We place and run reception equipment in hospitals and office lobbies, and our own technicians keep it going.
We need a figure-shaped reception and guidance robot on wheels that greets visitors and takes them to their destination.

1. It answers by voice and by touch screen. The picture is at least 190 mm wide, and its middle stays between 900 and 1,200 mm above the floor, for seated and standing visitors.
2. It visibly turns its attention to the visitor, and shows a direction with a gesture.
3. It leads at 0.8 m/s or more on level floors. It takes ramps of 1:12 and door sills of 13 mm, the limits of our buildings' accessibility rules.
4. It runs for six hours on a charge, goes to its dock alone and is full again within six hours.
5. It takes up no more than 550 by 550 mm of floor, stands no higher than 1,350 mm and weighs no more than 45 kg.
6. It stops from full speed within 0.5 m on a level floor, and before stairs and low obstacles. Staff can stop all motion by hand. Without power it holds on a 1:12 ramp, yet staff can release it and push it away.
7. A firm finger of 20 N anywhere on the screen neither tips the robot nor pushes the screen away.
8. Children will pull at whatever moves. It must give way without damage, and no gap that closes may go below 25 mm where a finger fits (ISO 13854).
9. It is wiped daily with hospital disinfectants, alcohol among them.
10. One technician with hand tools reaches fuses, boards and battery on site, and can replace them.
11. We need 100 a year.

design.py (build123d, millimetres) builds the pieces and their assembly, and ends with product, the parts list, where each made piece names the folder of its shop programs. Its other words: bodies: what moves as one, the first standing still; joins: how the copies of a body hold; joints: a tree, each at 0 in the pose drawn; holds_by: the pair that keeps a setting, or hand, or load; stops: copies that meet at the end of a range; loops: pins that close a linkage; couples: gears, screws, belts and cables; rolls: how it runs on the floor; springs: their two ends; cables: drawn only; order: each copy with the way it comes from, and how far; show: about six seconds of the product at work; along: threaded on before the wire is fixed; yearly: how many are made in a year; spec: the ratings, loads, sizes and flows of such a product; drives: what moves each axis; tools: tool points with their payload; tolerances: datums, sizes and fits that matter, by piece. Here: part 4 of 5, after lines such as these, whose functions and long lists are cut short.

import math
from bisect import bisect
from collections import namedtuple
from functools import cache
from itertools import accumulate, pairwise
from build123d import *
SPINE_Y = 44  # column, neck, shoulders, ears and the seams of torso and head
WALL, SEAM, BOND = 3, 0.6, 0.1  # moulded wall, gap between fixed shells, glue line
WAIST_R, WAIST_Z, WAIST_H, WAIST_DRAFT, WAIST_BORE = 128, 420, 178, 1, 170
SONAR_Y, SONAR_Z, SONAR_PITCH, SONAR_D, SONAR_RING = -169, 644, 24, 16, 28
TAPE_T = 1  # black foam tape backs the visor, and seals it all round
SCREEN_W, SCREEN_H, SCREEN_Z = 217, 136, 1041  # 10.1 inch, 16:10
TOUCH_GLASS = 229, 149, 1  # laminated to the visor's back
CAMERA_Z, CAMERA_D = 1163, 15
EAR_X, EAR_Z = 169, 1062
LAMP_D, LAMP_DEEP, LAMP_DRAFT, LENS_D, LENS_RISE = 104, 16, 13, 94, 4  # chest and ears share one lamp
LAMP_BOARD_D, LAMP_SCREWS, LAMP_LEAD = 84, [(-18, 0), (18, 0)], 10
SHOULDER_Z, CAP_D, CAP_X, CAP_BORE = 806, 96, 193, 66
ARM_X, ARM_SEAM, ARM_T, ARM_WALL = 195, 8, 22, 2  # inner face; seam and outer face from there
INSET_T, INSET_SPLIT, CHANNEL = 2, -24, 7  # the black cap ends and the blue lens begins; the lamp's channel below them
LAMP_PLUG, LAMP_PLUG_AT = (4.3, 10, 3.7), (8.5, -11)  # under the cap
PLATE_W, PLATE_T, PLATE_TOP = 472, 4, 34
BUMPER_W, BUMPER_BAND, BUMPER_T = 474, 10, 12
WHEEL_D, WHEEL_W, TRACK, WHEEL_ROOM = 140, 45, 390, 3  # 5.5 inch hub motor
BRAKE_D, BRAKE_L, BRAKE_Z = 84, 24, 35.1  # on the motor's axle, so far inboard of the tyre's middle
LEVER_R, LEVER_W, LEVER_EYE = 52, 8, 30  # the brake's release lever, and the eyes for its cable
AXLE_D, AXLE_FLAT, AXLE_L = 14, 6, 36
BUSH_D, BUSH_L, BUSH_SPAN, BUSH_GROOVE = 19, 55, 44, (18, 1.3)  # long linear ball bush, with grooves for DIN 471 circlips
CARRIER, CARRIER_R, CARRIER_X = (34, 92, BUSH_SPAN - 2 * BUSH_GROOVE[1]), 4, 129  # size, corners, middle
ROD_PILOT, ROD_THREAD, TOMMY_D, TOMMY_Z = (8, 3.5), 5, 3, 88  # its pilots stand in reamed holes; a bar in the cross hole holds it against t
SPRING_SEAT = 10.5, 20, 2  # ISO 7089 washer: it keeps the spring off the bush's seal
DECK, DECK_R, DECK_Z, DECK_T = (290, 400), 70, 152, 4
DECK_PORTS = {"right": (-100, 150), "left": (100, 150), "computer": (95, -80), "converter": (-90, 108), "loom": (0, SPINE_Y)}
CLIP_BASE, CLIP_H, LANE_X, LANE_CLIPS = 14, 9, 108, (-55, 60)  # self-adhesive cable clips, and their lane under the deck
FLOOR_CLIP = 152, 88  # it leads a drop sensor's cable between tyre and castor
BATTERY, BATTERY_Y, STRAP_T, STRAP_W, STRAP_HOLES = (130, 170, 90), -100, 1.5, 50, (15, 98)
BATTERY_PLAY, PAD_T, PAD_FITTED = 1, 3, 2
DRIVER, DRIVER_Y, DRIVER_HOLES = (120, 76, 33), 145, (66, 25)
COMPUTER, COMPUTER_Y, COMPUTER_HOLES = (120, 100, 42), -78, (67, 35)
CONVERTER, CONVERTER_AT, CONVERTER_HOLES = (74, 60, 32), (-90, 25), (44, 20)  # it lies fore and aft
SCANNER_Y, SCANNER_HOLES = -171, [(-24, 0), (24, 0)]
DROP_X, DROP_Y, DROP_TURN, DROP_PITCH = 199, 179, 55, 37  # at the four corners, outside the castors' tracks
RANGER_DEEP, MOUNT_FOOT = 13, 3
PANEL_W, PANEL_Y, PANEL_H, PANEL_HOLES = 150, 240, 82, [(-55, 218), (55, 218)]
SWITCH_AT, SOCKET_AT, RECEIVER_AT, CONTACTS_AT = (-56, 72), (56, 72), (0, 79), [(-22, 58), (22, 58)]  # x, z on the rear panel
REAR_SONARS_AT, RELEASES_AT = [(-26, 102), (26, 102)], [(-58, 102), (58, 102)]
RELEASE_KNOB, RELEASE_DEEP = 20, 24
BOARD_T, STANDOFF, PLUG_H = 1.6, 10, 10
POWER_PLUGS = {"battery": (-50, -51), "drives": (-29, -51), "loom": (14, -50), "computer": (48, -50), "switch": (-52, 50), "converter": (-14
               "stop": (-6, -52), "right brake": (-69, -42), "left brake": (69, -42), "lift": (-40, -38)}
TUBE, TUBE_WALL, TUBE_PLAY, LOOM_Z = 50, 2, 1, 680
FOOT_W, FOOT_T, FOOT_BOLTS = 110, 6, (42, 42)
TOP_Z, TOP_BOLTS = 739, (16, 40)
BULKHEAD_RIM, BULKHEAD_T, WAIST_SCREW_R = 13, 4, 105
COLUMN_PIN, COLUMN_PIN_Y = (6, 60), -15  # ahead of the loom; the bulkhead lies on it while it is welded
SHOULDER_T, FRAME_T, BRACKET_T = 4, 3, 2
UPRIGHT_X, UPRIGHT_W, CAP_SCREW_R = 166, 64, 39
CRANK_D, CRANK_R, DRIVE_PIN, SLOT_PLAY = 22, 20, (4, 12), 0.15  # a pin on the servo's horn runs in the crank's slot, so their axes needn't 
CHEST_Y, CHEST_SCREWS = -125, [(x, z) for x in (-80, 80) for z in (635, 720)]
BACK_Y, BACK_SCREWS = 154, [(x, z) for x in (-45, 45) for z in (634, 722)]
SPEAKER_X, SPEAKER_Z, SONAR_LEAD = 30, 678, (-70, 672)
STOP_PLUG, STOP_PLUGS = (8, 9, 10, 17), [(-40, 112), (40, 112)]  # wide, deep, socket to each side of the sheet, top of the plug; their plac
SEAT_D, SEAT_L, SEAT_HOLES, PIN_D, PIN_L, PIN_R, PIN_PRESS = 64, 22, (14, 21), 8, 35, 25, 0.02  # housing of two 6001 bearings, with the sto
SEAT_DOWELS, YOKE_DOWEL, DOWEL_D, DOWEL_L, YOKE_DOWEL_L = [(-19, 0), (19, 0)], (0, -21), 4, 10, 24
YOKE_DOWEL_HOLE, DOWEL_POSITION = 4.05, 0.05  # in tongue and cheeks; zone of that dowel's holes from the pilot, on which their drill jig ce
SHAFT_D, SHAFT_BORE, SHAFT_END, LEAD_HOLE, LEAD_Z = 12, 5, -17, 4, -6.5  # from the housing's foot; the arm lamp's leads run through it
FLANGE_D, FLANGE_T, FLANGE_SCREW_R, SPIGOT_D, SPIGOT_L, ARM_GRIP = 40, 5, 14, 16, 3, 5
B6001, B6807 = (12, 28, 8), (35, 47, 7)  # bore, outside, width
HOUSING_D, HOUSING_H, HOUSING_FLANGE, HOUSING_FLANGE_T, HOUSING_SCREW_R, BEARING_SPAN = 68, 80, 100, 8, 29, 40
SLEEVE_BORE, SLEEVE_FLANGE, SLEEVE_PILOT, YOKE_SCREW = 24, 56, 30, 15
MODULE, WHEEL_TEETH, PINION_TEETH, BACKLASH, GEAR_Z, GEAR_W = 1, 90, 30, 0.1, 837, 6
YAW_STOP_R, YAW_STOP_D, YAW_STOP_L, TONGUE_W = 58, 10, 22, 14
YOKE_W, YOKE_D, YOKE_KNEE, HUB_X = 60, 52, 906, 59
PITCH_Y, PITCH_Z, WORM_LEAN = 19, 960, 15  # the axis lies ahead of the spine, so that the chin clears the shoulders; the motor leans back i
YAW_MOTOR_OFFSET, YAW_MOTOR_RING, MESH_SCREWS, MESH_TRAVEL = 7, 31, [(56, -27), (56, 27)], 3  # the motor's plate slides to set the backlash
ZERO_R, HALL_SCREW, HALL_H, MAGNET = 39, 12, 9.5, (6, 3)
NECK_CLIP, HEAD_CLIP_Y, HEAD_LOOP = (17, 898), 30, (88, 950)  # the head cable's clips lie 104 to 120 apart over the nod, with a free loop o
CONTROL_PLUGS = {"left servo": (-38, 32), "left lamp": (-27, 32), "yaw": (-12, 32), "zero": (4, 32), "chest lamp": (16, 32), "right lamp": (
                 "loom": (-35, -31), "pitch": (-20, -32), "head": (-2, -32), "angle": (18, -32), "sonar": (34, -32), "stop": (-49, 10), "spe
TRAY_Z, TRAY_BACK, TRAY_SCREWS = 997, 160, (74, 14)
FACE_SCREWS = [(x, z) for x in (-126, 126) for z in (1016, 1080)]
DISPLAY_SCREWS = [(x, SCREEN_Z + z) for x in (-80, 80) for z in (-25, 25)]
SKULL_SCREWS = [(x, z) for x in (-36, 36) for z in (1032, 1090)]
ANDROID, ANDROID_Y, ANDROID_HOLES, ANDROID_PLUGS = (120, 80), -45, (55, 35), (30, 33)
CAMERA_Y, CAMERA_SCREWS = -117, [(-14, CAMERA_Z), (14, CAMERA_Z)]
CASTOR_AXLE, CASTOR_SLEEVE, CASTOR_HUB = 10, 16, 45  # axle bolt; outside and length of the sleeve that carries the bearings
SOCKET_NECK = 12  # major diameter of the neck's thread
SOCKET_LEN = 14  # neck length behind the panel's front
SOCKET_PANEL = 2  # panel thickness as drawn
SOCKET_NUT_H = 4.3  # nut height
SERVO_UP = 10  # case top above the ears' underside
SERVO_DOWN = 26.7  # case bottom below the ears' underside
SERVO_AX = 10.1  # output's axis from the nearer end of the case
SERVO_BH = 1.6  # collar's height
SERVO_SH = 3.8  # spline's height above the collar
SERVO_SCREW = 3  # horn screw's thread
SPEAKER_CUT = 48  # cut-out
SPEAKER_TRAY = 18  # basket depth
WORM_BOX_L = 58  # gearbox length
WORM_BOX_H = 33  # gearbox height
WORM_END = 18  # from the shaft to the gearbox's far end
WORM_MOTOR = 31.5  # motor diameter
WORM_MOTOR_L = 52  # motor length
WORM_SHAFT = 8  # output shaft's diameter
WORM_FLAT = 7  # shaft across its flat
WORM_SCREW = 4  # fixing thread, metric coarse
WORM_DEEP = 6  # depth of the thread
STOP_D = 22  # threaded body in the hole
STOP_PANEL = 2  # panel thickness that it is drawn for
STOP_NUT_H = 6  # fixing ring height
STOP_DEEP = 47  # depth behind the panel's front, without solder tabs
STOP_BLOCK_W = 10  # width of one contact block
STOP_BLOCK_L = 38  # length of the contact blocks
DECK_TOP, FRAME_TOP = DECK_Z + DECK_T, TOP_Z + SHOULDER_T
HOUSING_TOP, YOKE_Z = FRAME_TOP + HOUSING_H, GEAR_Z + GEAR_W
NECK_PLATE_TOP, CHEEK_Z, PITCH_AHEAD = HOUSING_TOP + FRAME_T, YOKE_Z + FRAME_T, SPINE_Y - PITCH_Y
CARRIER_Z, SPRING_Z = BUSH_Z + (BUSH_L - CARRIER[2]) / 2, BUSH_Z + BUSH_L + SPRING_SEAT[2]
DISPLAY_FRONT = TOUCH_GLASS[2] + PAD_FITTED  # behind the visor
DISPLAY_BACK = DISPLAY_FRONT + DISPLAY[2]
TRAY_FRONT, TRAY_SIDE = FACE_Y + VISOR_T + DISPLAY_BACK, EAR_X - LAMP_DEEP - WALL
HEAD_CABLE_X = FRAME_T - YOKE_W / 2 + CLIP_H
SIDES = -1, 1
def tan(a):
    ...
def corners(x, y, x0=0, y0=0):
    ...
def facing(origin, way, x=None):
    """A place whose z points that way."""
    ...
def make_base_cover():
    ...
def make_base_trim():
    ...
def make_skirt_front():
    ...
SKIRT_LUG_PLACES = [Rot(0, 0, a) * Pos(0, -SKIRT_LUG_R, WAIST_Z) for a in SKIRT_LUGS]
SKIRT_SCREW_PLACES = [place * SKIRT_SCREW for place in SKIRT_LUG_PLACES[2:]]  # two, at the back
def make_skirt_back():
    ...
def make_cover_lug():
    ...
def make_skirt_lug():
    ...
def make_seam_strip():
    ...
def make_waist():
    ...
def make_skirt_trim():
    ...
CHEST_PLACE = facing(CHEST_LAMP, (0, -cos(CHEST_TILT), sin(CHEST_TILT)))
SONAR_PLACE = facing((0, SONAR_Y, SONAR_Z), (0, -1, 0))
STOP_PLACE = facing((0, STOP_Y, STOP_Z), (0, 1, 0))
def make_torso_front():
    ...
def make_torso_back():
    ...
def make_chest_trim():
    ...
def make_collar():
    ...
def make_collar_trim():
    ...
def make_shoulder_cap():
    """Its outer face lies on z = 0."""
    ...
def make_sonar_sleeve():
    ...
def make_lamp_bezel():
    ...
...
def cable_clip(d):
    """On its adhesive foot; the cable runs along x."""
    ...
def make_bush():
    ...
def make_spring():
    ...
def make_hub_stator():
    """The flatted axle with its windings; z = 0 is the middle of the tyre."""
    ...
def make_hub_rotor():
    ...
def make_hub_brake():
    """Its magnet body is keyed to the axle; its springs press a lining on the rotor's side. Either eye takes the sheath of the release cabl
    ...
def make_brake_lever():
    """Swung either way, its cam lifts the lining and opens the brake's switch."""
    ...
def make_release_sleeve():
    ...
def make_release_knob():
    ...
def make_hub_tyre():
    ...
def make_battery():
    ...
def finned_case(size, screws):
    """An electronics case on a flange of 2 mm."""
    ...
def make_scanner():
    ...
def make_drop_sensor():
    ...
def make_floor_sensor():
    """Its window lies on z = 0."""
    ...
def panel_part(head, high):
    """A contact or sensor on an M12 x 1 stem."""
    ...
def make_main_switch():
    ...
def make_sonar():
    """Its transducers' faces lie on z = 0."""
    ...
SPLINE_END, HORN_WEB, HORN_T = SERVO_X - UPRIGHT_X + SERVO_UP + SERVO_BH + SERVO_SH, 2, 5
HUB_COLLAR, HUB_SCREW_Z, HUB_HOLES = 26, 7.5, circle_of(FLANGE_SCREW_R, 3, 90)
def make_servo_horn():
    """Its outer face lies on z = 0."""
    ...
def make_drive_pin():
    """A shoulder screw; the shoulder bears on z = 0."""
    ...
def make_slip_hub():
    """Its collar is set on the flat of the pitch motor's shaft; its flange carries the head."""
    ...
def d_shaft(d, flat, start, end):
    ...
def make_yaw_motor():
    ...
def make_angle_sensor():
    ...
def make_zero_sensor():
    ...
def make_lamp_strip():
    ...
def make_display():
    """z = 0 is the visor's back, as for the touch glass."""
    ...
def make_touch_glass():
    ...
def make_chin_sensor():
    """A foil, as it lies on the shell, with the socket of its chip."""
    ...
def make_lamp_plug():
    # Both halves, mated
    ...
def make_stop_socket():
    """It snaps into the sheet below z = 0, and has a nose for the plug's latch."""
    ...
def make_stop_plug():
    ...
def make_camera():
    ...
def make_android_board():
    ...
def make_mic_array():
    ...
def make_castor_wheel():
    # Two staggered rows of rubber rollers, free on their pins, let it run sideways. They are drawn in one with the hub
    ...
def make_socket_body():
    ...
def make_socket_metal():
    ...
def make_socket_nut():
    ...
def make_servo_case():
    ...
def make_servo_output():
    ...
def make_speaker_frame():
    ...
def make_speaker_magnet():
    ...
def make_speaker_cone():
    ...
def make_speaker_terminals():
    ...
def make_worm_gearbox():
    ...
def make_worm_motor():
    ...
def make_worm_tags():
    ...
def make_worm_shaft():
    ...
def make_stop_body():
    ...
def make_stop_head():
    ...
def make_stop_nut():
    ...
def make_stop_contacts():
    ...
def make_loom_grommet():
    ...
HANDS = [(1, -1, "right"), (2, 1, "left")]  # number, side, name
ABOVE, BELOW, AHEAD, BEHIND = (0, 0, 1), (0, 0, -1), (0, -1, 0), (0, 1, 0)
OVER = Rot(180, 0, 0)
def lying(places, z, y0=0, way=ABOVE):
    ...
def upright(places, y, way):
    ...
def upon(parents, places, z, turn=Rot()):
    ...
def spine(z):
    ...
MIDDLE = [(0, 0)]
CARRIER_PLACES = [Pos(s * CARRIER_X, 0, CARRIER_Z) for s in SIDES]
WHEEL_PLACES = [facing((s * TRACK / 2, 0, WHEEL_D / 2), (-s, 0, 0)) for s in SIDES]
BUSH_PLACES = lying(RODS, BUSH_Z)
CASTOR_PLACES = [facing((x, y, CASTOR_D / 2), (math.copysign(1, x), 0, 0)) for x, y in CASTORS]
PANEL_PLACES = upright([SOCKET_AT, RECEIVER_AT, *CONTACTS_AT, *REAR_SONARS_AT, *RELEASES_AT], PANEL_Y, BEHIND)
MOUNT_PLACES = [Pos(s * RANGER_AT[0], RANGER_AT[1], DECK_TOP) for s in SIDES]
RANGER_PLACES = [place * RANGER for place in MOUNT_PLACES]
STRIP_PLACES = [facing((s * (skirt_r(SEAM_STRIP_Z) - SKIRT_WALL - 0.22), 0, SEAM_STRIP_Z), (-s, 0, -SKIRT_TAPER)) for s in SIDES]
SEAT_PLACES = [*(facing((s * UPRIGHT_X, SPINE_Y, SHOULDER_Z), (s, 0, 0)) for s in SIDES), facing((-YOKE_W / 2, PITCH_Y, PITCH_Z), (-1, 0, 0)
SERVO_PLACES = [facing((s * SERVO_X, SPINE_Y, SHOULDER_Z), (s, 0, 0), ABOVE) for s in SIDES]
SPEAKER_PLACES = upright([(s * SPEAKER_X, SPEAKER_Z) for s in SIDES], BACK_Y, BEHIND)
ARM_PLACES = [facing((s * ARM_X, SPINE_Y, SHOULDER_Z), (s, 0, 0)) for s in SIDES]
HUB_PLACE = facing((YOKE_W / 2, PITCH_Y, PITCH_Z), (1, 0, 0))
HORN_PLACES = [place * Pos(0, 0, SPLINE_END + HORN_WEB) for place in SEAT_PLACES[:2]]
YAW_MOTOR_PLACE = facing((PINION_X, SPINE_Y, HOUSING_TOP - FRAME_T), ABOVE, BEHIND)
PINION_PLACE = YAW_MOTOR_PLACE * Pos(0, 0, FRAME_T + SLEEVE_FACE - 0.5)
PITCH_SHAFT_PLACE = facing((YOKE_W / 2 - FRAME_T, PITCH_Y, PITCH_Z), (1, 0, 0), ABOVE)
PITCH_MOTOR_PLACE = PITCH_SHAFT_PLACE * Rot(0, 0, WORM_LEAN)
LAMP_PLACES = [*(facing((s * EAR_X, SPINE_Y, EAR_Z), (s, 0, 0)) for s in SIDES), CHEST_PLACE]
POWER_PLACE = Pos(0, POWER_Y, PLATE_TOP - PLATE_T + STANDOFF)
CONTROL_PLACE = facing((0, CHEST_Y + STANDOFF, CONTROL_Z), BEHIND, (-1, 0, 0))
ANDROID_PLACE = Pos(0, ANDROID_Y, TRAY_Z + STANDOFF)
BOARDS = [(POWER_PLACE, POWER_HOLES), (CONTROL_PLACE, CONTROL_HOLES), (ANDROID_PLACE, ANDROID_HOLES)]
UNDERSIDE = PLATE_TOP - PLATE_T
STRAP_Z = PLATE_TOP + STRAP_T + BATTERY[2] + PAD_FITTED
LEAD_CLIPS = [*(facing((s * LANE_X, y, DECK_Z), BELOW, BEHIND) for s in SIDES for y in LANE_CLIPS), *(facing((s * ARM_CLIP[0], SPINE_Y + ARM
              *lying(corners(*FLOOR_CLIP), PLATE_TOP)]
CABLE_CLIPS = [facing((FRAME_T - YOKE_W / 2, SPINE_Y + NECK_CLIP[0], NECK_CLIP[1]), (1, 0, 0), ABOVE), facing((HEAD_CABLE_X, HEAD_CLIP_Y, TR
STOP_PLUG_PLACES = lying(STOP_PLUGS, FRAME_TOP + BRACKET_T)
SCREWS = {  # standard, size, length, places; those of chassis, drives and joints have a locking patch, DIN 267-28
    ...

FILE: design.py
    "Hub screw": ("ISO4026", 5, 10, [HUB_PLACE * facing((0, WORM_FLAT - WORM_SHAFT / 2 + 10, HUB_SCREW_Z), BEHIND)]),
    "Flange screw": ("ISO7380", 4, 10, upon(ARM_PLACES, FLANGE_SCREWS, ARM_GRIP)),
    "Head screw": ("ISO7380", 4, 6, upon(SEAT_PLACES[2:], FLANGE_SCREWS, FLANGE_FACE + BRACKET_T) + upon([HUB_PLACE], HUB_HOLES, FLANGE_FACE + BRACKET_T)),
    "Chest screw": ("ISO7380", 4, 10, upright(CHEST_SCREWS, CHEST_Y + BRACKET_T, BEHIND)),
    "Back screw": ("ISO7380", 4, 8, upright(BACK_SCREWS, BACK_Y + WALL, BEHIND)),
    "Tray screw": ("ISO7380", 4, 8, lying(corners(*TRAY_SCREWS), TRAY_Z + BRACKET_T, PITCH_Y)),
    "Display screw": ("ISO7380", 4, 8, upright(DISPLAY_SCREWS, TRAY_FRONT + BRACKET_T, BEHIND)),
    "Face screw": ("ISO7380", 4, 10, upright(FACE_SCREWS, TRAY_FRONT + BRACKET_T, BEHIND)),
    "Skull screw": ("ISO7380", 4, 8, upright(SKULL_SCREWS, TRAY_BACK + WALL, BEHIND)),
    "Camera screw": ("TAPPING", 2.9, 9.5, upright(CAMERA_SCREWS, CAMERA_Y + BOARD_T, BEHIND)),
    "Lamp screw": ("ISO7380", 3, 10, upon(LAMP_PLACES, LAMP_SCREWS, BOARD_T - LAMP_DEEP)),
    "Arm screw": ("TAPPING", 2.9, 13, upon(ARM_PLACES, ARM_SCREWS, ARM_T - CHANNEL)),
}


def each(piece, places):
    return [place * piece for place in places]


def screws(name):
    return each(screw(*SCREWS[name][:3]), SCREWS[name][3])


if __name__ == "__main__":
    yaw_bearings = [spine(HOUSING_TOP - B6807[2]), spine(HOUSING_TOP - BEARING_SPAN)]
    bush_circlips = lying(RODS, CARRIER_Z, way=BELOW) + lying(RODS, CARRIER_Z + CARRIER[2])
    inserts = upon(COVER_LUG_PLACES, MIDDLE, 0, OVER) + upright(CHEST_SCREWS, CHEST_Y, BEHIND) + upright(FACE_SCREWS, TRAY_FRONT, BEHIND)
    inserts += upon(SKIRT_SCREW_PLACES, MIDDLE, -WALL)
    clinch_nuts = upright(BACK_SCREWS, BACK_Y - BRACKET_T, AHEAD) + lying(corners(*TRAY_SCREWS), TRAY_Z - BRACKET_T, PITCH_Y, BELOW) + upright(SKULL_SCREWS, TRAY_BACK - BRACKET_T, AHEAD)
    clinch_nuts += lying(MESH_SCREWS, NECK_PLATE_TOP, SPINE_Y)
    bearings = [place * Pos(0, 0, z) for place in SEAT_PLACES for z in (0, SEAT_L - B6001[2])]
    assembly = Compound(children=[
        Pos(0, 0, UNDERSIDE) * make_chassis_plate(),  # Chassis plate-1
        *each(make_bumper(), [Pos(0, 0, UNDERSIDE - BUMPER_T) * Rot(0, 0, a) for a in range(0, 360, 90)]),  # Bumper
        *each(make_castor_bracket(), CASTOR_FEET),  # Castor bracket
        *each(make_castor_wheel(), CASTOR_PLACES),  # Castor wheel
        *each(ring(CASTOR_AXLE + 0.1, CASTOR_SLEEVE, -CASTOR_HUB / 2, CASTOR_HUB / 2), CASTOR_PLACES),  # Castor sleeve
        *each(nut(CASTOR_AXLE, 16, 8.4) + ring(CASTOR_AXLE, 15, 8.4, 11.4), upon(CASTOR_PLACES, MIDDLE, CASTOR_HUB / 2)),  # Castor nut
        *each(make_post(), lying(POSTS, PLATE_TOP)),  # Post
        *each(make_guide_rod(), lying(RODS, PLATE_TOP)),  # Guide rod
        *each(make_rod_bolt(), lying(RODS, UNDERSIDE, way=BELOW) + lying(RODS, DECK_TOP)),  # Rod bolt
        *each(make_wheel_carrier(), CARRIER_PLACES),  # Wheel carrier
        *each(make_bush(), BUSH_PLACES),  # Bush
        *each(clip(BUSH_GROOVE[0], 22, 1.2, 3), bush_circlips),  # Bush circlip
        *each(ring(*SPRING_SEAT[:2], 0, SPRING_SEAT[2]), upon(BUSH_PLACES, MIDDLE, BUSH_L)),  # Spring seat
        *each(make_spring(), lying(RODS, SPRING_Z)),  # Spring
        *each(make_bump_stop(), [Pos(s * CARRIER_X, 0, DECK_Z - BUMP_STOP_L) for s in SIDES]),  # Bump stop
        *each(make_hub_stator(), WHEEL_PLACES),  # Hub motor stator
        *each(make_hub_rotor(), WHEEL_PLACES),  # Hub motor rotor
        *each(make_hub_brake(), WHEEL_PLACES),  # Hub motor brake
        *each(make_brake_lever(), WHEEL_PLACES),  # Brake release lever
        *each(make_hub_tyre(), WHEEL_PLACES),  # Tyre
        Pos(0, BATTERY_Y, PLATE_TOP) * make_battery_tray(),  # Battery tray-1
        Pos(0, BATTERY_Y, PLATE_TOP + STRAP_T) * make_battery(),  # Battery-1
        Pos(0, BATTERY_Y, STRAP_Z + STRAP_T) * OVER * make_battery_strap(),  # Battery strap-1
        Pos(0, BATTERY_Y, STRAP_Z - PAD_T) * make_battery_pad(),  # Battery pad-1
        *each(make_drop_sensor(), [Pos(0, 0, PLATE_TOP) * place for place in DROP_PLACES]),  # Drop sensor
        POWER_PLACE * make_power_board(),  # Power board-1
        Pos(0, 0, PLATE_TOP) * make_rear_panel(),  # Rear panel-1
        *each(make_main_switch(), upright([SWITCH_AT], PANEL_Y, BEHIND)),  # Main switch
        PANEL_PLACES[0] * make_socket_body(),  # Charging socket-1
        PANEL_PLACES[0] * make_socket_metal(),  # Charging socket pins-1
        PANEL_PLACES[0] * make_socket_nut(),  # Charging socket nut-1
        PANEL_PLACES[1] * panel_part(15, 5),  # Dock receiver-1
        *each(panel_part(24, 7), PANEL_PLACES[2:4]),  # Dock contact
        *each(panel_part(16, 3), PANEL_PLACES[4:6]),  # Rear sonar
        *each(make_release_sleeve(), PANEL_PLACES[6:]),  # Release sleeve
        *each(make_release_knob(), PANEL_PLACES[6:]),  # Release knob
        *each(nut(12, 18, 6), upon(PANEL_PLACES[1:], MIDDLE, -BRACKET_T, OVER)),  # Panel nut
        Pos(0, 0, DECK_Z) * make_deck(),  # Deck-1
        *each(make_deck_grommet(), lying(DECK_PORTS.values(), DECK_TOP)),  # Deck grommet
        *each(clinch_nut(6, 8.7, 11, 4), lying(corners(*FOOT_BOLTS), DECK_Z, SPINE_Y, BELOW)),  # Foot nut
        Pos(0, DRIVER_Y, DECK_TOP) * finned_case(DRIVER, DRIVER_HOLES),  # Wheel driver-1
        Pos(0, SCANNER_Y, DECK_TOP) * make_scanner(),  # Laser scanner-1
        *each(make_sensor_mount(), MOUNT_PLACES),  # Sensor mount
        *each(make_floor_sensor(), RANGER_PLACES),  # Floor sensor
        Pos(0, COMPUTER_Y, DECK_TOP) * finned_case(COMPUTER, COMPUTER_HOLES),  # Navigation computer-1
        Pos(*CONVERTER_AT, DECK_TOP) * Rot(0, 0, 90) * finned_case(CONVERTER, CONVERTER_HOLES),  # Converter-1
        spine(DECK_TOP) * make_column_foot(),  # Column foot-1
        spine(COLUMN_Z) * make_column(),  # Column-1
        facing((-COLUMN_PIN[1] / 2, SPINE_Y + COLUMN_PIN_Y, COLUMN_PIN_Z), (1, 0, 0)) * pin(*COLUMN_PIN),  # Column pin-1
        Pos(0, 0, WAIST_Z - BULKHEAD_T) * make_bulkhead(),  # Bulkhead-1
        spine(TOP_Z - FOOT_T) * make_column_top(),  # Column top-1
        Pos() * make_base_cover(),  # Base cover-1
        *each(make_cover_lug(), COVER_LUG_PLACES),  # Cover lug
        Pos() * make_base_trim(),  # Base trim-1
        Pos() * make_skirt_front(),  # Skirt front-1
        Pos() * make_skirt_back(),  # Skirt back-1
        *each(make_skirt_lug(), SKIRT_LUG_PLACES),  # Skirt lug
        *each(make_seam_strip(), STRIP_PLACES),  # Seam strip
        Pos() * make_skirt_trim(),  # Skirt trim-1
        Pos(0, 0, WAIST_Z) * make_waist(),  # Waist-1
        Pos() * make_chest_trim(),  # Chest trim-1
        spine(TOP_Z) * make_shoulder_plate(),  # Shoulder plate-1
        *each(make_bearing_housing(), SEAT_PLACES),  # Bearing housing
        *each(bearing_rings(*B6001)[0], bearings),  # Bearing inner
        *each(bearing_rings(*B6001)[1], bearings),  # Bearing outer
        *each(make_bearing_spacer(), upon(SEAT_PLACES, MIDDLE, B6001[2])),  # Bearing spacer
        *each(pin(DOWEL_D, DOWEL_L), upon(SEAT_PLACES[:2], SEAT_DOWELS, -SHOULDER_T) + upon(SEAT_PLACES[2:], SEAT_DOWELS, -FRAME_T)),  # Seat dowel
        *each(make_stub_shaft(), SEAT_PLACES),  # Stub shaft
        *each(clip(CLIP_GROOVE[0], 18.5, 1.1, 7.6), upon(SEAT_PLACES, MIDDLE, 0, OVER)),  # Shaft clip
        *each(ring(3, LEAD_HOLE + 0.2, 3, 10), [place * facing((0, 0, LEAD_Z), AHEAD) for place in SEAT_PLACES[:2]]),  # Lead grommet
        *each(pin(PIN_D, PIN_L), upon(SEAT_PLACES, [(0, PIN_R)], 0)),  # Stop pin
        *each(make_shoulder_cap(), upon(SEAT_PLACES[:2], MIDDLE, CAP_X - UPRIGHT_X)),  # Shoulder cap
        *each(make_servo_bracket(), [spine(FRAME_TOP) * Rot(0, 0, a) for a in (180, 0)]),  # Servo bracket
        *each(make_servo_case(), SERVO_PLACES),  # Servo case
        *each(make_servo_output(), SERVO_PLACES),  # Servo output
        *each(make_servo_horn(), HORN_PLACES),  # Servo horn
        *each(make_drive_pin(), upon(HORN_PLACES, [(CRANK_R, 0)], 0)),  # Drive pin
        *each(make_crank(), upon(SEAT_PLACES[:2], MIDDLE, SHAFT_END)),  # Crank
        spine(FRAME_TOP + BRACKET_T) * OVER * make_chest_bracket(),  # Chest bracket-1
        *each(make_loom_grommet(), upright([(0, LOOM_Z)], SPINE_Y - TUBE / 2, AHEAD) + upright([SONAR_LEAD], CHEST_Y, AHEAD)),  # Grommet
        CONTROL_PLACE * make_control_board(),  # Control board-1
        *each(make_speaker_frame(), SPEAKER_PLACES),  # Loudspeaker
        *each(make_speaker_magnet(), SPEAKER_PLACES),  # Loudspeaker magnet
        *each(make_speaker_cone(), SPEAKER_PLACES),  # Loudspeaker cone
        *each(make_speaker_terminals(), SPEAKER_PLACES),  # Loudspeaker terminals
        spine(FRAME_TOP) * make_neck_housing(),  # Neck housing-1
        *each(bearing_rings(*B6807)[0], yaw_bearings),  # Yaw bearing inner
        *each(bearing_rings(*B6807)[1], yaw_bearings),  # Yaw bearing outer
        yaw_bearings[1] * Pos(0, 0, B6807[2]) * make_yaw_spacer(),  # Yaw spacer-1
        spine(HOUSING_TOP) * make_neck_plate(),  # Neck plate-1
        spine(HOUSING_TOP) * make_neck_sleeve(),  # Neck sleeve-1
        yaw_bearings[1] * OVER * clip(CIRCLIP_GROOVE[0], 38.8, 1.5, 5),  # Circlip-1
        spine(HOUSING_TOP - FRAME_T) * make_motor_plate(),  # Motor plate-1
        YAW_MOTOR_PLACE * make_yaw_motor(),  # Yaw motor-1
        YAW_MOTOR_PLACE * d_shaft(PINION_BORE, 5.5, -5.9, 21),  # Yaw motor shaft-1
        PINION_PLACE * make_yaw_pinion(),  # Yaw pinion-1
        spine(GEAR_Z) * make_yaw_wheel(),  # Yaw wheel-1
        *each(make_yoke_spacer(), lying(corners(YOKE_SCREW, YOKE_SCREW), GEAR_Z, SPINE_Y)),  # Yoke spacer
        spine(HOUSING_TOP + SLEEVE_SHOULDER) * Pos(*YOKE_DOWEL) * pin(DOWEL_D, YOKE_DOWEL_L),  # Yoke dowel-1
        spine(YOKE_Z) * make_stop_tongue(),  # Stop tongue-1
        *each(make_yaw_stop(), lying(YAW_STOPS, NECK_PLATE_TOP + YAW_STOP_L, SPINE_Y, BELOW)),  # Yaw stop
        *each(ring(0, MAGNET[0], 0, MAGNET[1]), [Pos(-ZERO_R, SPINE_Y, YOKE_Z) * OVER, SEAT_PLACES[2] * Pos(0, 0, SHAFT_END + MAGNET_SEAT[1]) * OVER]),  # Magnet
        Pos(-ZERO_R, SPINE_Y, NECK_PLATE_TOP) * Rot(0, 0, -90) * make_zero_sensor(),  # Zero sensor-1
        spine(CHEEK_Z) * make_motor_cheek(),  # Motor cheek-1
        spine(CHEEK_Z + FRAME_T) * Rot(0, 0, 180) * make_bearing_cheek(),  # Bearing cheek-1
        PITCH_MOTOR_PLACE * make_worm_gearbox(),  # Pitch gearbox-1
        PITCH_MOTOR_PLACE * make_worm_motor(),  # Pitch motor-1
        PITCH_MOTOR_PLACE * make_worm_tags(),  # Pitch motor tags-1
        PITCH_SHAFT_PLACE * make_worm_shaft(),  # Pitch motor shaft-1
        PITCH_MOTOR_PLACE * Pos(0, 0, -WORM_BOX_H) * OVER * make_angle_sensor(),  # Angle sensor-1
        HUB_PLACE * make_slip_hub(),  # Slip hub-1
        Pos() * make_collar(),  # Collar-1
        Pos() * make_collar_trim(),  # Collar trim-1
        Pos() * make_neck_guard(),  # Neck guard-1
        Pos() * make_torso_front(),  # Torso front-1
        Pos() * make_torso_back(),  # Torso back-1
        SONAR_PLACE * Pos(0, 0, -5.5) * make_sonar_sleeve(),  # Sonar sleeve-1
        SONAR_PLACE * make_sonar(),  # Sonar-1
        STOP_PLACE * make_stop_body(),  # Stop button body-1
        STOP_PLACE * make_stop_head(),  # Stop button head-1
        STOP_PLACE * Pos(0, 0, STOP_PANEL - WALL) * make_stop_nut(),  # Stop button nut-1
        STOP_PLACE * make_stop_contacts(),  # Stop button contacts-1
        *each(make_stop_socket(), STOP_PLUG_PLACES),  # Stop socket
        *each(make_stop_plug(), STOP_PLUG_PLACES),  # Stop plug
        *each(make_lamp_board(), upon(LAMP_PLACES, MIDDLE, -LAMP_DEEP)),  # Lamp board
        *each(make_lamp_bezel(), LAMP_PLACES),  # Lamp bezel
        *each(make_lamp_lens(), LAMP_PLACES),  # Lamp lens
        *each(make_arm_inner(), ARM_PLACES),  # Arm inner
        *each(make_arm_outer(), ARM_PLACES),  # Arm outer
        *each(make_lamp_strip(), upon(ARM_PLACES, MIDDLE, ARM_T - CHANNEL)),  # Lamp strip
        *each(make_lamp_plug(), upon(ARM_PLACES, [LAMP_PLUG_AT], ARM_T - CHANNEL)),  # Lamp plug
        *each(make_arm_lens(), upon(ARM_PLACES, MIDDLE, ARM_T - INSET_T)),  # Arm lens
        *each(make_arm_cap(), upon(ARM_PLACES, MIDDLE, ARM_T - INSET_T)),  # Arm cap
        *each(make_head_bracket(), [Pos(-HUB_X, PITCH_Y, TRAY_Z) * OVER, Pos(HUB_X, PITCH_Y, TRAY_Z) * Rot(0, 180, 0)]),  # Head bracket
        spine(TRAY_Z) * make_head_frame(),  # Head frame-1
        ANDROID_PLACE * make_android_board(),  # Android board-1
        FACE_PLACE * make_display(),  # Display-1
        FACE_PLACE * Pos(0, SCREEN_Z, -DISPLAY_FRONT) * make_display_gasket(),  # Display gasket-1
        Pos() * make_head_front(),  # Head front-1
        Pos() * make_head_back(),  # Head back-1
        FACE_PLACE * make_visor(),  # Visor-1
        FACE_PLACE * Pos(0, 0, -TAPE_T) * make_visor_tape(),  # Visor tape-1
        FACE_PLACE * make_touch_glass(),  # Touch glass-1
        Pos() * make_chin_sensor(),  # Chin sensor-1
        FACE_PLACE * make_camera_tab(),  # Camera tab-1
        facing((0, CAMERA_Y, CAMERA_Z), AHEAD) * make_camera(),  # Camera-1
        MIC_PLACE * make_mic_gasket(),  # Mic gasket-1
        MIC_PLACE * make_mic_array(),  # Mic array-1
        Pos() * make_ear_cover_right(),  # Ear cover right-1
        Pos() * make_ear_cover_left(),  # Ear cover left-1
        *each(ring(4, 5, -8, 0), inserts),  # Insert
        *each(clinch_nut(4, 5.4, 7.9, 2), clinch_nuts),  # Clinch nut
        *each(clinch_nut(3, 4.2, 6.3, 1.5), upon(LAMP_PLACES[:2], LAMP_SCREWS, TRAY_SIDE - BRACKET_T - EAR_X, OVER)),  # Ear nut
        *each(clinch_nut(3, 4.2, 6.3, 1.5), upright(SPEAKER_SCREWS, BACK_Y - BRACKET_T, AHEAD)),  # Speaker nut
        *each(nut(3, 5.5, 2.4), upon([CHEST_PLACE], LAMP_SCREWS, -LAMP_DEEP - WALL, OVER)),  # Lamp nut
        *each(ring(3, 4.2, 0, STANDOFF), [p for place, at in BOARDS for p in upon([place], corners(*at), -STANDOFF)]),  # Standoff
        *each(cable_clip(3), LEAD_CLIPS),  # Lead clip
        *each(cable_clip(6), CABLE_CLIPS),  # Cable clip
        *screws("Castor screw"),  # Castor screw
        *screws("Castor bolt"),  # Castor bolt
        *screws("Post screw"),  # Post screw
        *screws("Deck screw"),  # Deck screw
        *screws("Axle screw"),  # Axle screw
        *screws("Strap screw"),  # Strap screw
        *screws("Chassis screw"),  # Chassis screw
        *screws("Case screw"),  # Case screw
        *screws("Sensor screw"),  # Sensor screw
        *screws("Mount screw"),  # Mount screw
        *screws("Floor sensor screw"),  # Floor sensor screw
        *screws("Board screw"),  # Board screw
        *screws("Foot bolt"),  # Foot bolt
        *screws("Cover screw"),  # Cover screw
        *screws("Lug screw"),  # Lug screw
        *screws("Skirt screw"),  # Skirt screw
        *screws("Waist screw"),  # Waist screw
        *screws("Seat screw"),  # Seat screw
        *screws("Cap screw"),  # Cap screw
        *screws("Servo screw"),  # Servo screw
        *screws("Spline screw"),  # Spline screw
        *screws("Crank screw"),  # Crank screw
        *screws("Servo foot screw"),  # Servo foot screw
        *screws("Bracket screw"),  # Bracket screw
        *screws("Speaker screw"),  # Speaker screw
        *screws("Neck bolt"),  # Neck bolt
        *screws("Neck plate screw"),  # Neck plate screw
        *screws("Yaw stop screw"),  # Yaw stop screw
        *screws("Motor plate screw"),  # Motor plate screw
        *screws("Yaw motor screw"),  # Yaw motor screw
        *screws("Pinion screw"),  # Pinion screw
        *screws("Yoke screw"),  # Yoke screw
        *screws("Collar screw"),  # Collar screw
        *screws("Guard screw"),  # Guard screw
        *screws("Pitch motor screw"),  # Pitch motor screw
        *screws("Hub screw"),  # Hub screw
        *screws("Flange screw"),  # Flange screw
        *screws("Head screw"),  # Head screw
        *screws("Chest screw"),  # Chest screw
        *screws("Back screw"),  # Back screw
        *screws("Tray screw"),  # Tray screw
        *screws("Display screw"),  # Display screw
        *screws("Face screw"),  # Face screw
        *screws("Skull screw"),  # Skull screw
        *screws("Camera screw"),  # Camera screw
        *screws("Lamp screw"),  # Lamp screw
        *screws("Arm screw"),  # Arm screw
    ])


# ======== Cables

def cable(d, *way, bend=3.4):
    """Runs through the corners, each rounded to so many diameters; a name says which body carries the next ones."""
    bodies, points, body = [], [], "frame"
    for item in way:
        if isinstance(item, str):
            body = item
        else:
            bodies.append(body)
            points.append(Vector(item))
    runs = [(b - a).normalized() for a, b in pairwise(points)]
    through = [(bodies[0], points[0], runs[0])]
    for body, corner, (before, after) in zip(bodies[1:], points[1:], pairwise(runs)):
        leg = bend * d * tan(before.get_angle(after) / 2)
        through += [(body, corner - before * leg, before), (body, corner + after * leg, after)] if leg > 0.1 else [(body, corner, after)]
    through.append((bodies[-1], points[-1], runs[-1]))
    return {"d": d, "finish": "black rubber", "through": [[body, [round(v, 2) for v in p], [round(v, 4) for v in run]] for body, p, run in through]}


def on(place, x, y, z):
    return (place * Pos(x, y, z)).position


def power_plug(name, z, shift=0):
    """From a plug of the power board up to that height."""
    foot = on(POWER_PLACE, *POWER_PLUGS[name], BOARD_T) + (shift, 0, 0)
    return foot, Vector(foot.X, foot.Y, z)


def control_plug(name, y, shift=(0, 0, 0)):
    """From a plug of the control board back to that depth."""
    foot = on(CONTROL_PLACE, *CONTROL_PLUGS[name], BOARD_T) + shift
    return foot, Vector(foot.X, y, foot.Z)


def riser(name, y, z, shift=0):
    """The same, and up through the chest bracket's window."""
    foot, corner = control_plug(name, y, (shift, 0, 0))
    return foot, corner, Vector(foot.X, y, z)


def android_plug(column, row, z):
    top = on(ANDROID_PLACE, column * ANDROID_PLUGS[0], row * ANDROID_PLUGS[1], BOARD_T + PLUG_H)
    return top, Vector(top.X, top.Y, z)


def through_deck(port, z, shift=0, plug=None, out=0):
    """From that height up through a port, so far behind and outside its middle, and over to a case's plug: the wheel driver's, if none is given."""
    x, y, top = DECK_PORTS[port][0] + out * math.copysign(1, DECK_PORTS[port][0]), DECK_PORTS[port][1] + shift, DECK_TOP + 24 - abs(out)
    return (x, y, z), (x, y, top), (*(plug or (math.copysign(DRIVER[0] / 2, x), y)), top)


def clipped(place, half, shift=0):
    """Straight through a cable clip, so far to each side."""
    return on(place, -half, shift, CLIP_H), on(place, half, shift, CLIP_H)


def neck_way(x, y):
    """In at the column's side and up through the neck sleeve, so far off its axis."""
    return (x, -20, LOOM_Z + 5 - y), (x, SPINE_Y + y, LOOM_Z + 5 - y), "neck", (x, SPINE_Y + y, CHEEK_Z + 2)

def base_cables():
    stems, battery, pack, brake = PANEL_Y - 16, POWER_PLUGS["battery"][0], BATTERY_Y + BATTERY[1] / 2, TRACK / 2 - BRAKE_Z
    lane = lambda s: [(s * LANE_X, y, DECK_Z - CLIP_H) for y in (-FLOOR_CLIP[1], LANE_CLIPS[1] + 40)]
    drop = lambda s, way: [*((s * DROP_X, way * DROP_Y, PLATE_TOP + z) for z in (9, 26)), *((s * x, way * FLOOR_CLIP[1], PLATE_TOP + CLIP_H) for x in (DROP_X, LANE_X))]
    release = lambda s, y: (s * brake, y, WHEEL_D / 2 + LEVER_R)
    return [
        cable(8, *power_plug("battery", 100), (battery, pack, 100)),
        cable(3, (-battery, pack, 110), (-battery, pack + 16, 110), (76, pack + 16, 110), *through_deck("computer", 110, 3, (COMPUTER[0] / 2, DECK_PORTS["computer"][1] + 3), -7)),
        cable(6, *power_plug("switch", SWITCH_AT[1]), (SWITCH_AT[0], PANEL_Y - 24, SWITCH_AT[1])),
        cable(4, *power_plug("socket", SOCKET_AT[1]), (SOCKET_AT[0], stems - 2, SOCKET_AT[1])),
        *(cable(3, *power_plug("dock", z, 2.5 * s), (x, stems - 16, z), (x, stems, z)) for s, (x, z) in zip(SIDES, CONTACTS_AT)),
        cable(3, (0, stems, RECEIVER_AT[1]), (0, stems - 16, RECEIVER_AT[1]), *through_deck("left", 95, 7)),
        cable(8, *power_plug("drives", 112), *through_deck("right", 112, 7)),
        cable(7, *power_plug("converter", 125), *through_deck("converter", 125, plug=(CONVERTER_AT[0], CONVERTER_AT[1] + CONVERTER[0] / 2))),
        cable(5, *power_plug("computer", 125), (85, 60, 125), *through_deck("computer", 125, plug=(COMPUTER[0] / 2, DECK_PORTS["computer"][1]))),
        cable(4, (40, COMPUTER_Y + COMPUTER[1] / 2, DECK_TOP + 20), (40, DRIVER_Y - DRIVER[1] / 2, DECK_TOP + 20)),
        cable(3, (0, SCANNER_Y + 19, DECK_TOP + 10), (0, COMPUTER_Y - COMPUTER[1] / 2, DECK_TOP + 10)),
        *(cable(3, *(on(place, 0, 0, -RANGER_DEEP / 2) + (place.y_axis.direction * up) for up in (6, 26)), *((s * 30, y, z) for y, z in ((-122, 222), (-122, DECK_TOP + COMPUTER[2]))))
          for s, place in zip(SIDES, RANGER_PLACES)),
        *(cable(3, *drop(s, -1), *lane(s), *through_deck(hand, DECK_Z - 14, -6)) for _, s, hand in HANDS),
        *(cable(3, *drop(s, 1), *through_deck(hand, 90, -3, out=8)) for _, s, hand in HANDS),
        *(cable(3, (x, stems, z), (x, stems - 16, z), *through_deck(hand, 128, 2, out=-8)) for (_, _, hand), (x, z) in zip(HANDS, REAR_SONARS_AT)),
        *(cable(4, *power_plug(f"{hand} brake", 84), (s * 115, 80, 84), f"{hand} carrier", *((s * brake, y, WHEEL_D / 2) for y in (65, BRAKE_D / 2))) for _, s, hand in HANDS),
        cable(2.5, *power_plug("lift", 75), (-84, 122, 75), *through_deck("right", 132, -8, out=-5)),
        *(cable(5, *((x, y, z) for y in (PANEL_Y - RELEASE_DEEP, 130)), f"{hand} carrier", release(s, 70), release(s, LEVER_EYE), bend=10)
          for (_, s, hand), (x, z) in zip(HANDS, RELEASES_AT)),
        *(cable(1.5, f"{hand} carrier", release(s, LEVER_EYE), release(s, LEVER_W / 2)) for _, s, hand in HANDS),
        *(cable(6, *through_deck(hand, 98)[::-1], (s * 80, 70, 98), f"{hand} carrier", (s * 86, 0, WHEEL_D / 2),
                (s * (CARRIER_X + CARRIER[0] / 2 - AXLE_L), 0, WHEEL_D / 2)) for _, s, hand in HANDS),
        cable(8, *power_plug("loom", 112), (0, SPINE_Y + 5, 138), (0, SPINE_Y + 9, LOOM_Z - 5), (0, 0, LOOM_Z - 5), *control_plug("loom", -40)[::-1]),
    ]


def torso_cables():
    lamp, stops = on(CHEST_PLACE, 0, 0, -LAMP_DEEP), [on(STOP_PLACE, s * STOP_BLOCK_W / 2, STOP_BLOCK_L / 2 - 5, 8 - STOP_DEEP) for s in SIDES]
    to_stop = lambda s: ((s * 49, 40, 695), *(on(STOP_PLUG_PLACES[s > 0], 0, 0, -z) for z in (32, 0)))
    tags = [on(place, 0, 1.5 - SPEAKER_CUT / 2, -SPEAKER_TRAY - 1.5) for place in SPEAKER_PLACES]
    leads = [on(place, SERVO_AX, 0, 4 - SERVO_DOWN) for place in SERVO_PLACES]
    hole, channel, (plug_x, plug_y) = LEAD_Z - FLANGE_FACE, ARM_T - CHANNEL + LAMP_PLUG[2] / 2, LAMP_PLUG_AT
    in_arm = lambda k, apart: [*(on(ARM_PLACES[k - 1], apart, y, hole) for y in (-20, 0)), *(on(ARM_PLACES[k - 1], x + apart, y, channel + apart)
                               for x, y in ((0, 0), (0, 15), (plug_x, 15), (plug_x, plug_y + LAMP_PLUG[1] / 2)))]
    return [
        cable(3, *riser("chest lamp", -85, lamp.Z), lamp + (0, 18, 0), lamp),
        cable(3, *control_plug("sonar", -92), *((SONAR_LEAD[0], y, SONAR_LEAD[1]) for y in (-92, -139)), (-15, -139, SONAR_Z), on(SONAR_PLACE, -15, 0, -14 - BOARD_T)),
        cable(4, *riser("yaw", -52, HOUSING_TOP - FRAME_T - 60.6), on(YAW_MOTOR_PLACE, -54, -YAW_MOTOR_OFFSET, -60.6), on(YAW_MOTOR_PLACE, -16, -YAW_MOTOR_OFFSET, -60.6)),
        cable(2.5, *riser("zero", -45, NECK_PLATE_TOP + 6.5), *((-ZERO_R, y, NECK_PLATE_TOP + 6.5) for y in (-45, SPINE_Y - 4))),
        cable(4, *control_plug("stop", 0), *to_stop(1)),
        cable(4, *power_plug("stop", 112), (-7, SPINE_Y + 4, 138), (-7, SPINE_Y + 9, LOOM_Z - 5), (-7, -5, LOOM_Z - 5), (-49, -5, 695), *to_stop(-1)),
        # The stop button's own leads, 280 long: they are plugged while the torso's back is held 160 off
        *(cable(4, *(on(place, 0, 0, z) for z in (STOP_PLUG[3], 60)), *((x, end.Y, place.position.Z + z) for x, z in ((s * 125, 60), (s * 125, 28), (end.X, 6))), end)
          for s, place, end in zip(SIDES, STOP_PLUG_PLACES, stops)),
        *(cable(3, *control_plug("speakers", 85, (0, 0, -2.5 * s)), tag + (0, -25, 0), tag) for s, tag in zip(SIDES, tags)),
        *(cable(3, *riser(f"{hand} servo", -75, 770), lead + (0, -44, 16), lead + (0, 0, 16), lead) for (_, _, hand), lead in zip(HANDS, leads)),
        *(cable(1.2, *riser(f"{hand} lamp", -65, 764 + 2 * apart, s * apart), (s * 100, -35, 764 + 2 * apart),
                *clipped(LEAD_CLIPS[3 + k], 40, -s * apart), f"{hand} arm", *in_arm(k, s * apart))
          for k, s, hand in HANDS for apart in (-0.8, 0.8)),
        *(cable(1.2, f"{hand} arm", *(on(ARM_PLACES[k - 1], x + apart, y, z) for x, y, z in (
            (plug_x, plug_y - LAMP_PLUG[1] / 2, channel), (plug_x, -23, channel), (2, -34, channel - 0.6)))) for k, _, hand in HANDS for apart in (-0.8, 0.8)),
    ]


def head_cables():
    tag = lambda s: on(PITCH_MOTOR_PLACE, WORM_END - WORM_BOX_L - WORM_MOTOR_L - 7, -s * 0.33 * WORM_MOTOR, -WORM_BOX_H / 2)
    sensor, mic, arch = on(PITCH_MOTOR_PLACE, -10, 6, -WORM_BOX_H - 2), on(MIC_PLACE, 0, 0, -7), 53
    return [
        *(cable(2, *control_plug("pitch", -75, (1.25 * s, 0, 0)), *neck_way(4.5, 1.5 * s), tag(s)) for s in SIDES),
        cable(2.5, *control_plug("angle", -75), *neck_way(-7.5, 0), (-16, SPINE_Y - 8, 875), sensor + (0, 0, -25), sensor),
        cable(6, *control_plug("head", -75), *neck_way(-2, 0.5), *clipped(CABLE_CLIPS[0], 22),
              (HEAD_CABLE_X, *HEAD_LOOP), "head", *(on(CABLE_CLIPS[1], x, 0, z) for x, z in ((HEAD_CLIP_Y - HEAD_LOOP[0], CLIP_H), (30, CLIP_H), (30, arch))),
              *android_plug(1, 1, TRAY_Z + BRACKET_T + arch)[::-1]),
        cable(2.5, "neck", *(on(PITCH_MOTOR_PLACE, 0, y, -WORM_BOX_H - 2) for y in (10, 24)), "head", *((CHIN_CHIP.X, CHIN_CHIP.Y, z) for z in (PITCH_Z, CHIN_CHIP.Z + 3.5))),
        cable(0.3, "head", *(on(FACE_PLACE, 0, SCREEN_Z - TOUCH_GLASS[1] / 2 + y, -z) for y, z in (  # the touch glass's flat tail
            (0, 0.8), (-1.2, 2), (-1.2, DISPLAY_BACK + 8), (12, DISPLAY_BACK + 8), (12, DISPLAY_BACK)))),
        cable(4, "head", *android_plug(0, -1, SCREEN_Z), (0, TRAY_FRONT, SCREEN_Z)),
        cable(3, "head", *android_plug(-1, -1, CAMERA_Z), (0, CAMERA_Y + 15, CAMERA_Z), (0, CAMERA_Y + BOARD_T, CAMERA_Z)),
        cable(3, "head", *android_plug(1, -1, 1100), mic + (0, 0, -30), mic),
        # The ear lamps' leads draw 100 out of the head, to be plugged into the backs of their boards
        *(cable(3, "head", *android_plug(column, 1, EAR_Z + 45), *((s * 95, SPINE_Y, EAR_Z + z) for z in (45, 0)), (s * (EAR_X - LAMP_DEEP), SPINE_Y, EAR_Z))
          for s, column in zip(SIDES, (-1, 0))),
    ]


# ======== Product

def of(name, *numbers):
    """Copies by their numbers; all of a screw's, if none is given."""
    return [f"{name}-{k}" for k in numbers or range(1, len(SCREWS[name][3]) + 1)]


def run(name, first, last):
    return of(name, *range(first, last + 1))


def share(name, k, count):
    """The k-th set of so many copies."""
    return run(name, (k - 1) * count + 1, k * count)


def numbered(k, *names):
    return [f"{name}-{k}" for name in names]


def put(copies, way=None, travel=40):
    return {"put": [copies] if isinstance(copies, str) else copies, **({"from": list(way), "travel": travel} if way else {})}


def aside(name, way, travel, *steps):
    """Built on the bench, then put in as one."""
    return [{"group": name, "steps": list(steps)}, put(f"@{name}", way, travel)]


def made(material, finish, *names):
    return {name: {"folder": name.lower().replace(" ", "_"), "material": material, "finish": finish} for name in names}


def unit(bought, material, finish, grams, **more):
    return {"bought": bought, "material": material, "finish": finish, "grams": grams, **more}


def tapped(d, pitch, places, z0, z1):
    return [{"male": False, "d": d, "pitch": pitch, "from": [x, y, z0], "to": [x, y, z1]} for x, y in places]


def stem(d, pitch, length):
    return [{"male": True, "d": d, "pitch": pitch, "from": [0, 0, 0], "to": [0, 0, -length]}]


def joined(how, copies, hosts):
    return [[copy, host, how] for copy, host in zip(copies, [hosts] * len(copies) if isinstance(hosts, str) else hosts)]


def hinge(name, on, moves, at, axis, limits=None):
    return {"name": name, "type": "hinge", "on": on, "moves": moves, "at": list(at), "axis": list(axis), **({"range": list(limits)} if limits else {})}


def journal(k, s, *more):
    """A stub shaft in its bearings and housing, put on from the side s."""
    out, back = (s, 0, 0), (-s, 0, 0)
    return [*aside(f"journal {k}", out, 40, put(f"Bearing housing-{k}"), put(numbered(2 * k - 1, "Bearing inner", "Bearing outer"), back), put(f"Bearing spacer-{k}", out),
                   put(numbered(2 * k, "Bearing inner", "Bearing outer"), out), put(f"Stop pin-{k}", out), put(f"Stub shaft-{k}", out, 60),
                   put(f"Shaft clip-{k}", -SEAT_PLACES[k - 1].x_axis.direction), *more),
            put(share("Seat screw", k, 4), out)]


def dowelled(seat, depth, ahead=-1):
    """A piece of the yoke's stack: its seat and its pilot are the datums for the dowel's hole."""
    y = -ahead * YOKE_DOWEL[1]
    return {"datums": [[0, -y, seat], [SLEEVE_PILOT / 2, 0, seat + 2]], "features": [{"at": [0, y, seat + depth], "size": "H7", "position": DOWEL_POSITION}]}


def castor(k):
    out = CASTOR_PLACES[k - 1].z_axis.direction
    return aside(f"castor {k}", ABOVE, 90, put(f"Castor bracket-{k}"), put(f"Castor bolt-{k}", -out, 70), put(numbered(k, "Castor wheel", "Castor sleeve"), out, 70), put(f"Castor nut-{k}", out))


def rear_lug(k):
    """A lug with the insert for the skirt's screw."""
    return aside(f"rear lug {k}", ABOVE, 40, put(f"Skirt lug-{k + 2}"), put(f"Insert-{13 + k}", SKIRT_SCREW_PLACES[k - 1].z_axis.direction))


def floor_sensor(k):
    out = RANGER_PLACES[k - 1].z_axis.direction
    return aside(f"floor sensor {k}", ABOVE, 70, put(f"Sensor mount-{k}"), put(f"Floor sensor-{k}", out), put(share("Floor sensor screw", k, 2), out))


def lamp(k):
    out = tuple(LAMP_PLACES[k - 1].z_axis.direction)
    return [put(f"Lamp board-{k}", out), put(share("Lamp screw", k, 2), out), *[put(run("Lamp nut", 1, 2), [-v for v in out], 20)] * (k == 3),
            put(f"Lamp bezel-{k}", out), put(f"Lamp lens-{k}", out)]


FOUR = range(1, 5)
HUB_MOTOR = "brushless hub motor 5.5 inch, 24 V 100 W, 3 N m, 7 N m peak, with Hall sensors, encoder, rubber tyre and spring-applied brake of 3 N m with monitored hand release"
CASTOR = "double omni wheel 125 x 43, 18 rubber rollers, ball bearings on a sleeve of bore 10, 40 kg"
RELEASE = "pull knob with Bowden cable, travel 10, a quarter turn locks it, M12 x 1"
SERVO = "serial bus servo, standard case 60 g, 6 V, 2 N m, metal gears, with position feedback and torque limit"
YAW_MOTOR = "gear motor 37 mm, 12 V, 35 rpm, 0.7 N m, encoder"
PITCH_MOTOR = "worm gear motor 12 V 10 rpm, 3.5 N m, 58 x 40, shaft 8 mm"
SOCKET = "DC barrel socket, panel 5.5 x 2.5, M12, 30 V 10 A"
SPEAKER = "full-range loudspeaker 52 x 52 x 32, 4 ohm, 5 W"
STOP_BUTTON = "emergency stop button 22 mm, 40 mm head, twist release, 2 NC"
YAW_BEARING = "thin section ball bearing 6807-2RS, 35 x 47 x 7"
WHITE, SILVER, BLACK, BLUE = "#f2f3f5 paint", "#a2a7ab paint", "#08090b plastic", "#0aa8ff plastic"

product = {
    "name": "Hospital guidance service robot",
    "yearly": 100,
    "pieces": {
        **made("ABS", WHITE, "Base cover", "Skirt front", "Skirt back", "Waist", "Torso front", "Torso back", "Head front", "Head back"),
        **made("ABS", SILVER, "Base trim", "Skirt trim", "Chest trim"),
        **made("ABS", "white plastic", "Cover lug", "Skirt lug", "Seam strip", "Sensor mount"),
        **made("PA12", WHITE, "Collar", "Neck guard", "Shoulder cap", "Arm inner", "Arm outer", "Ear cover left", "Ear cover right", "Camera tab"),
        **made("PA12", "#707478 paint", "Collar trim"),
        **made("PA12", "black paint", "Lamp bezel"),
        **made("resin", BLUE, "Lamp lens"),
        **made("acrylic", "#0c0f15 clear", "Visor"),  # smoked
        **made("acrylic", BLACK, "Arm cap"),
        **made("acrylic", "#6f9cff plastic", "Arm lens"),
        **made("rubber", "black rubber", "Bumper", "Sonar sleeve"),
        **made("foam", "black rubber", "Mic gasket", "Battery pad"),
        **made("foam", BLACK, "Visor tape", "Display gasket"),
        **made("mild steel S235", "black paint", "Chassis plate", "Rear panel", "Column", "Column foot", "Column top", "Bulkhead"),
        **made("mild steel S235", "zinc steel", "Deck", "Castor bracket", "Battery tray", "Battery strap", "Shoulder plate", "Servo bracket", "Chest bracket",
               "Neck plate", "Motor plate", "Stop tongue", "Motor cheek", "Bearing cheek", "Head bracket"),
        **made("aluminium 5052-H32", "aluminium", "Head frame"),
        **made("aluminium 6061-T6", "aluminium", "Post", "Wheel carrier", "Bearing housing", "Neck housing", "Neck sleeve", "Bearing spacer", "Yaw spacer", "Crank"),
        **made("stainless steel 303", "stainless steel", "Stub shaft", "Yaw stop", "Yoke spacer"),
        **made("hardened shaft steel", "ground steel", "Guide rod"),
        **made("acetal (POM)", "white plastic", "Yaw wheel", "Bump stop"),
        **made("brass C360", "brass", "Yaw pinion"),
        **made("spring steel", "steel", "Spring"),
        **made("FR4", "green plastic", "Power board", "Control board"),
        **made("FR4", "white plastic", "Lamp board"),
        "Hub motor stator": unit(HUB_MOTOR, "steel", "steel", 850),
        "Hub motor rotor": unit(HUB_MOTOR, "aluminium", "dark grey paint", 700),
        "Hub motor brake": unit(HUB_MOTOR, "steel", "blackened steel", 570),
        "Brake release lever": unit(HUB_MOTOR, "steel", "zinc steel", 4.5),
        "Release sleeve": unit(RELEASE, "steel", "zinc steel", 18, threads=stem(12, 1, 16)),
        "Release knob": unit(RELEASE, "pa6", "black plastic", 6),
        "Tyre": unit(HUB_MOTOR, "rubber", "black rubber", 300),
        "Castor wheel": unit(CASTOR, "pa6", "dark grey rubber", 330),
        "Castor sleeve": unit(CASTOR, "steel", "steel", 45),
        "Bush": unit("linear ball bush 10 x 19 x 55, long, 588 N", "bearing steel", "ground steel", 62),
        "Bush circlip": unit("shaft circlip DIN 471 19 x 1.2, groove 18 x 1.3", "spring steel", "blackened steel", 1.2, flexible=True),
        "Rod bolt": unit("hex flange bolt M5 x 20, class 8.8, zinc plated, DIN 6921", "zinc steel", "zinc steel", 5.5, threads=stem(ROD_THREAD, 0.8, 20)),
        "Battery": unit("lithium-ion battery pack 24 V 15 Ah, with 30 A protection board, thermistor and charge gauge with a serial line", "plastic", "#1868c8 plastic", 2800),
        "Wheel driver": unit("chassis controller with two hub motor drivers, 24 V 10 A each, inertial unit, sensor inputs and brake contact", "aluminium", "black paint", 400),
        "Navigation computer": unit("fanless navigation computer 12 V 15 W, with eight isolated inputs and eight outputs", "aluminium", "dark grey paint", 650),
        "Converter": unit("DC converter 24 V to 12 V, 15 A", "aluminium", "aluminium", 280),
        "Laser scanner": unit("laser scanner 905 nm, 25 m, 360 deg, 5 V", "plastic", "black plastic", 46),
        "Drop sensor": unit("infrared distance sensor 2 to 15 cm, 5 V", "plastic", "black plastic", 4),
        "Floor sensor": unit("line laser range sensor, 85 deg fan, 7 to 100 cm, class 1, 5 V", "plastic", "black plastic", 6),
        "Rear sonar": unit("ultrasonic range sensor, 3 to 80 cm, 5 V, M12 x 1", "plastic", "black plastic", 8, threads=stem(12, 1, 16)),
        "Main switch": unit("round rocker switch, hole 23, on-off, 10 A at 30 V DC", "pa6", "black plastic", 8.5),
        "Charging socket": unit(SOCKET, "pa6, glass-filled", "black plastic", 2, threads=stem(SOCKET_NECK, 1, SOCKET_LEN)),
        "Charging socket pins": unit(SOCKET, "brass, nickel-plated", "nickel", 0.55),
        "Charging socket nut": unit(SOCKET, "brass, nickel-plated", "nickel", 2, threads=tapped(SOCKET_NECK, 1, MIDDLE, -SOCKET_PANEL, -SOCKET_PANEL - SOCKET_NUT_H)),
        "Dock receiver": unit("infrared dock receiver 38 kHz, M12 x 1", "plastic", "black plastic", 4, threads=stem(12, 1, 16)),
        "Dock contact": unit("charging contact 24 mm, 10 A, on an insulated M12 x 1 stem", "brass", "nickel", 25, threads=stem(12, 1, 16)),
        "Servo case": unit(SERVO, "pa6", "black plastic", 59),
        "Servo output": unit(SERVO, "brass", "brass", 1.2, threads=tapped(SERVO_SCREW, 0.5, MIDDLE, SERVO_UP + SERVO_BH + SERVO_SH, SERVO_UP + SERVO_BH - 1)),
        "Servo horn": unit("servo horn, 25 teeth, single arm with an M3 hole at 20", "aluminium", "aluminium", 4, threads=tapped(3, 0.5, [(CRANK_R, 0)], 0, -HORN_T)),
        "Drive pin": unit("shoulder screw 4 x 12, M3, 12.9", "steel", "blackened steel", 2.3, threads=stem(3, 0.5, HORN_T)),
        # The hub slips below the gearbox's rating, when a visitor forces the head or the nod is blocked. It is drawn as one piece
        "Slip hub": unit("friction slip hub, bore 8, flange 40, set to 3 N m", "steel", "blackened steel", 180, threads=[
            *tapped(4, 0.7, HUB_HOLES, FLANGE_FACE, FLANGE_FACE - 6), {"male": False, "d": 5, "pitch": 0.8, "from": [0, HUB_COLLAR / 2, HUB_SCREW_Z], "to": [0, 3, HUB_SCREW_Z]}]),
        "Yaw motor": unit(YAW_MOTOR, "steel", "zinc steel", 175, threads=tapped(3, 0.5, YAW_MOTOR_HOLES, 0, -4)),
        "Yaw motor shaft": unit(YAW_MOTOR, "steel", "steel", 7),
        "Pitch gearbox": unit(PITCH_MOTOR, "zinc alloy", "zinc alloy", 230, threads=tapped(WORM_SCREW, 0.7, WORM_HOLES, 0, -WORM_DEEP)),
        "Pitch motor": unit(PITCH_MOTOR, "nickel steel", "nickel", 160),
        "Pitch motor tags": unit(PITCH_MOTOR, "brass", "brass", 0.22),
        "Pitch motor shaft": unit(PITCH_MOTOR, "steel", "steel", 19),
        "Yaw bearing inner": unit(YAW_BEARING, "steel", "steel", 11),
        "Yaw bearing outer": unit(YAW_BEARING, "steel", "steel", 18),
        "Circlip": unit("shaft circlip DIN 471 35 x 1.5, groove 33 x 1.6", "spring steel", "blackened steel", 4, flexible=True),
        "Grommet": unit("rubber grommet for a 30 mm hole, 30 x 24, 2 mm panel", "rubber", "black rubber", 4.2, flexible=True),
        "Deck grommet": unit("snap-in grommet for a 30 mm hole, bore 24, 4 mm panel", "pa6", "black plastic", 1.5),
        "Lead grommet": unit("silicone sleeve grommet 3 x 4.2 x 7", "silicone", "black rubber", 0.06),
        "Lead clip": unit("self-adhesive cable clip, 3 mm", "pa6", "white plastic", 0.6),
        "Cable clip": unit("self-adhesive cable clip, 6 mm", "pa6", "white plastic", 0.7),
        "Zero sensor": unit("Hall switch module 5 V", "plastic", "black plastic", 2),
        "Angle sensor": unit("magnetic angle sensor module AS5600, on its adhesive pad", "FR4", "green plastic", 2),
        "Loudspeaker": unit(SPEAKER, "zinc steel", "zinc steel", 67),
        "Loudspeaker magnet": unit(SPEAKER, "hard ferrite", "black ferrite", 37),
        "Loudspeaker cone": unit(SPEAKER, "paper", "black paper", 1.4, flexible=True),
        "Loudspeaker terminals": unit(SPEAKER, "tinned brass on fibre board", "tin", 0.4),
        "Sonar": unit("ultrasonic ranging module 40 kHz, two 16 mm transducers, 5 V", "aluminium", "#55585c paint", 9),
        "Stop button body": unit(STOP_BUTTON, "pa6", "yellow plastic", 14, threads=stem(STOP_D, 1.5, 13)),
        "Stop button head": unit(STOP_BUTTON, "pa6", "red plastic", 14),
        "Stop button nut": unit(STOP_BUTTON, "pa6", "grey plastic", 4, threads=tapped(STOP_D, 1.5, MIDDLE, -STOP_PANEL, -STOP_PANEL - STOP_NUT_H)),
        "Stop button contacts": unit(STOP_BUTTON, "pa6", "grey plastic", 28),
        "Lamp strip": unit("self-adhesive LED strip, blue, 12 V 0.5 W, 8 x 100", "plastic", "white plastic", 1),
        "Lamp plug": unit("in-line crimp connector, 1.25 mm pitch, 2 poles, 1 A", "pa6", "white plastic", 0.2),
        "Stop socket": unit("snap-in panel connector, 3 mm pitch, 2 poles, 5 A", "pa6", "black plastic", 1.2),
        "Stop plug": unit("latching cable connector, 3 mm pitch, 2 poles, 5 A", "pa6", "black plastic", 0.9),
        "Chin sensor": unit("self-adhesive capacitive touch sensor foil 140 x 68, I2C, 5 V", "PET", "#b8742c plastic", 5),
        "Display": unit("LCD display 10.1 inch, 1280 x 800, 12 V 6 W, in a case with touch controller", "glass", "#111a28 plastic", 440,
                        threads=tapped(4, 0.7, DISPLAY_SCREWS, -DISPLAY_BACK, 8 - DISPLAY_BACK)),
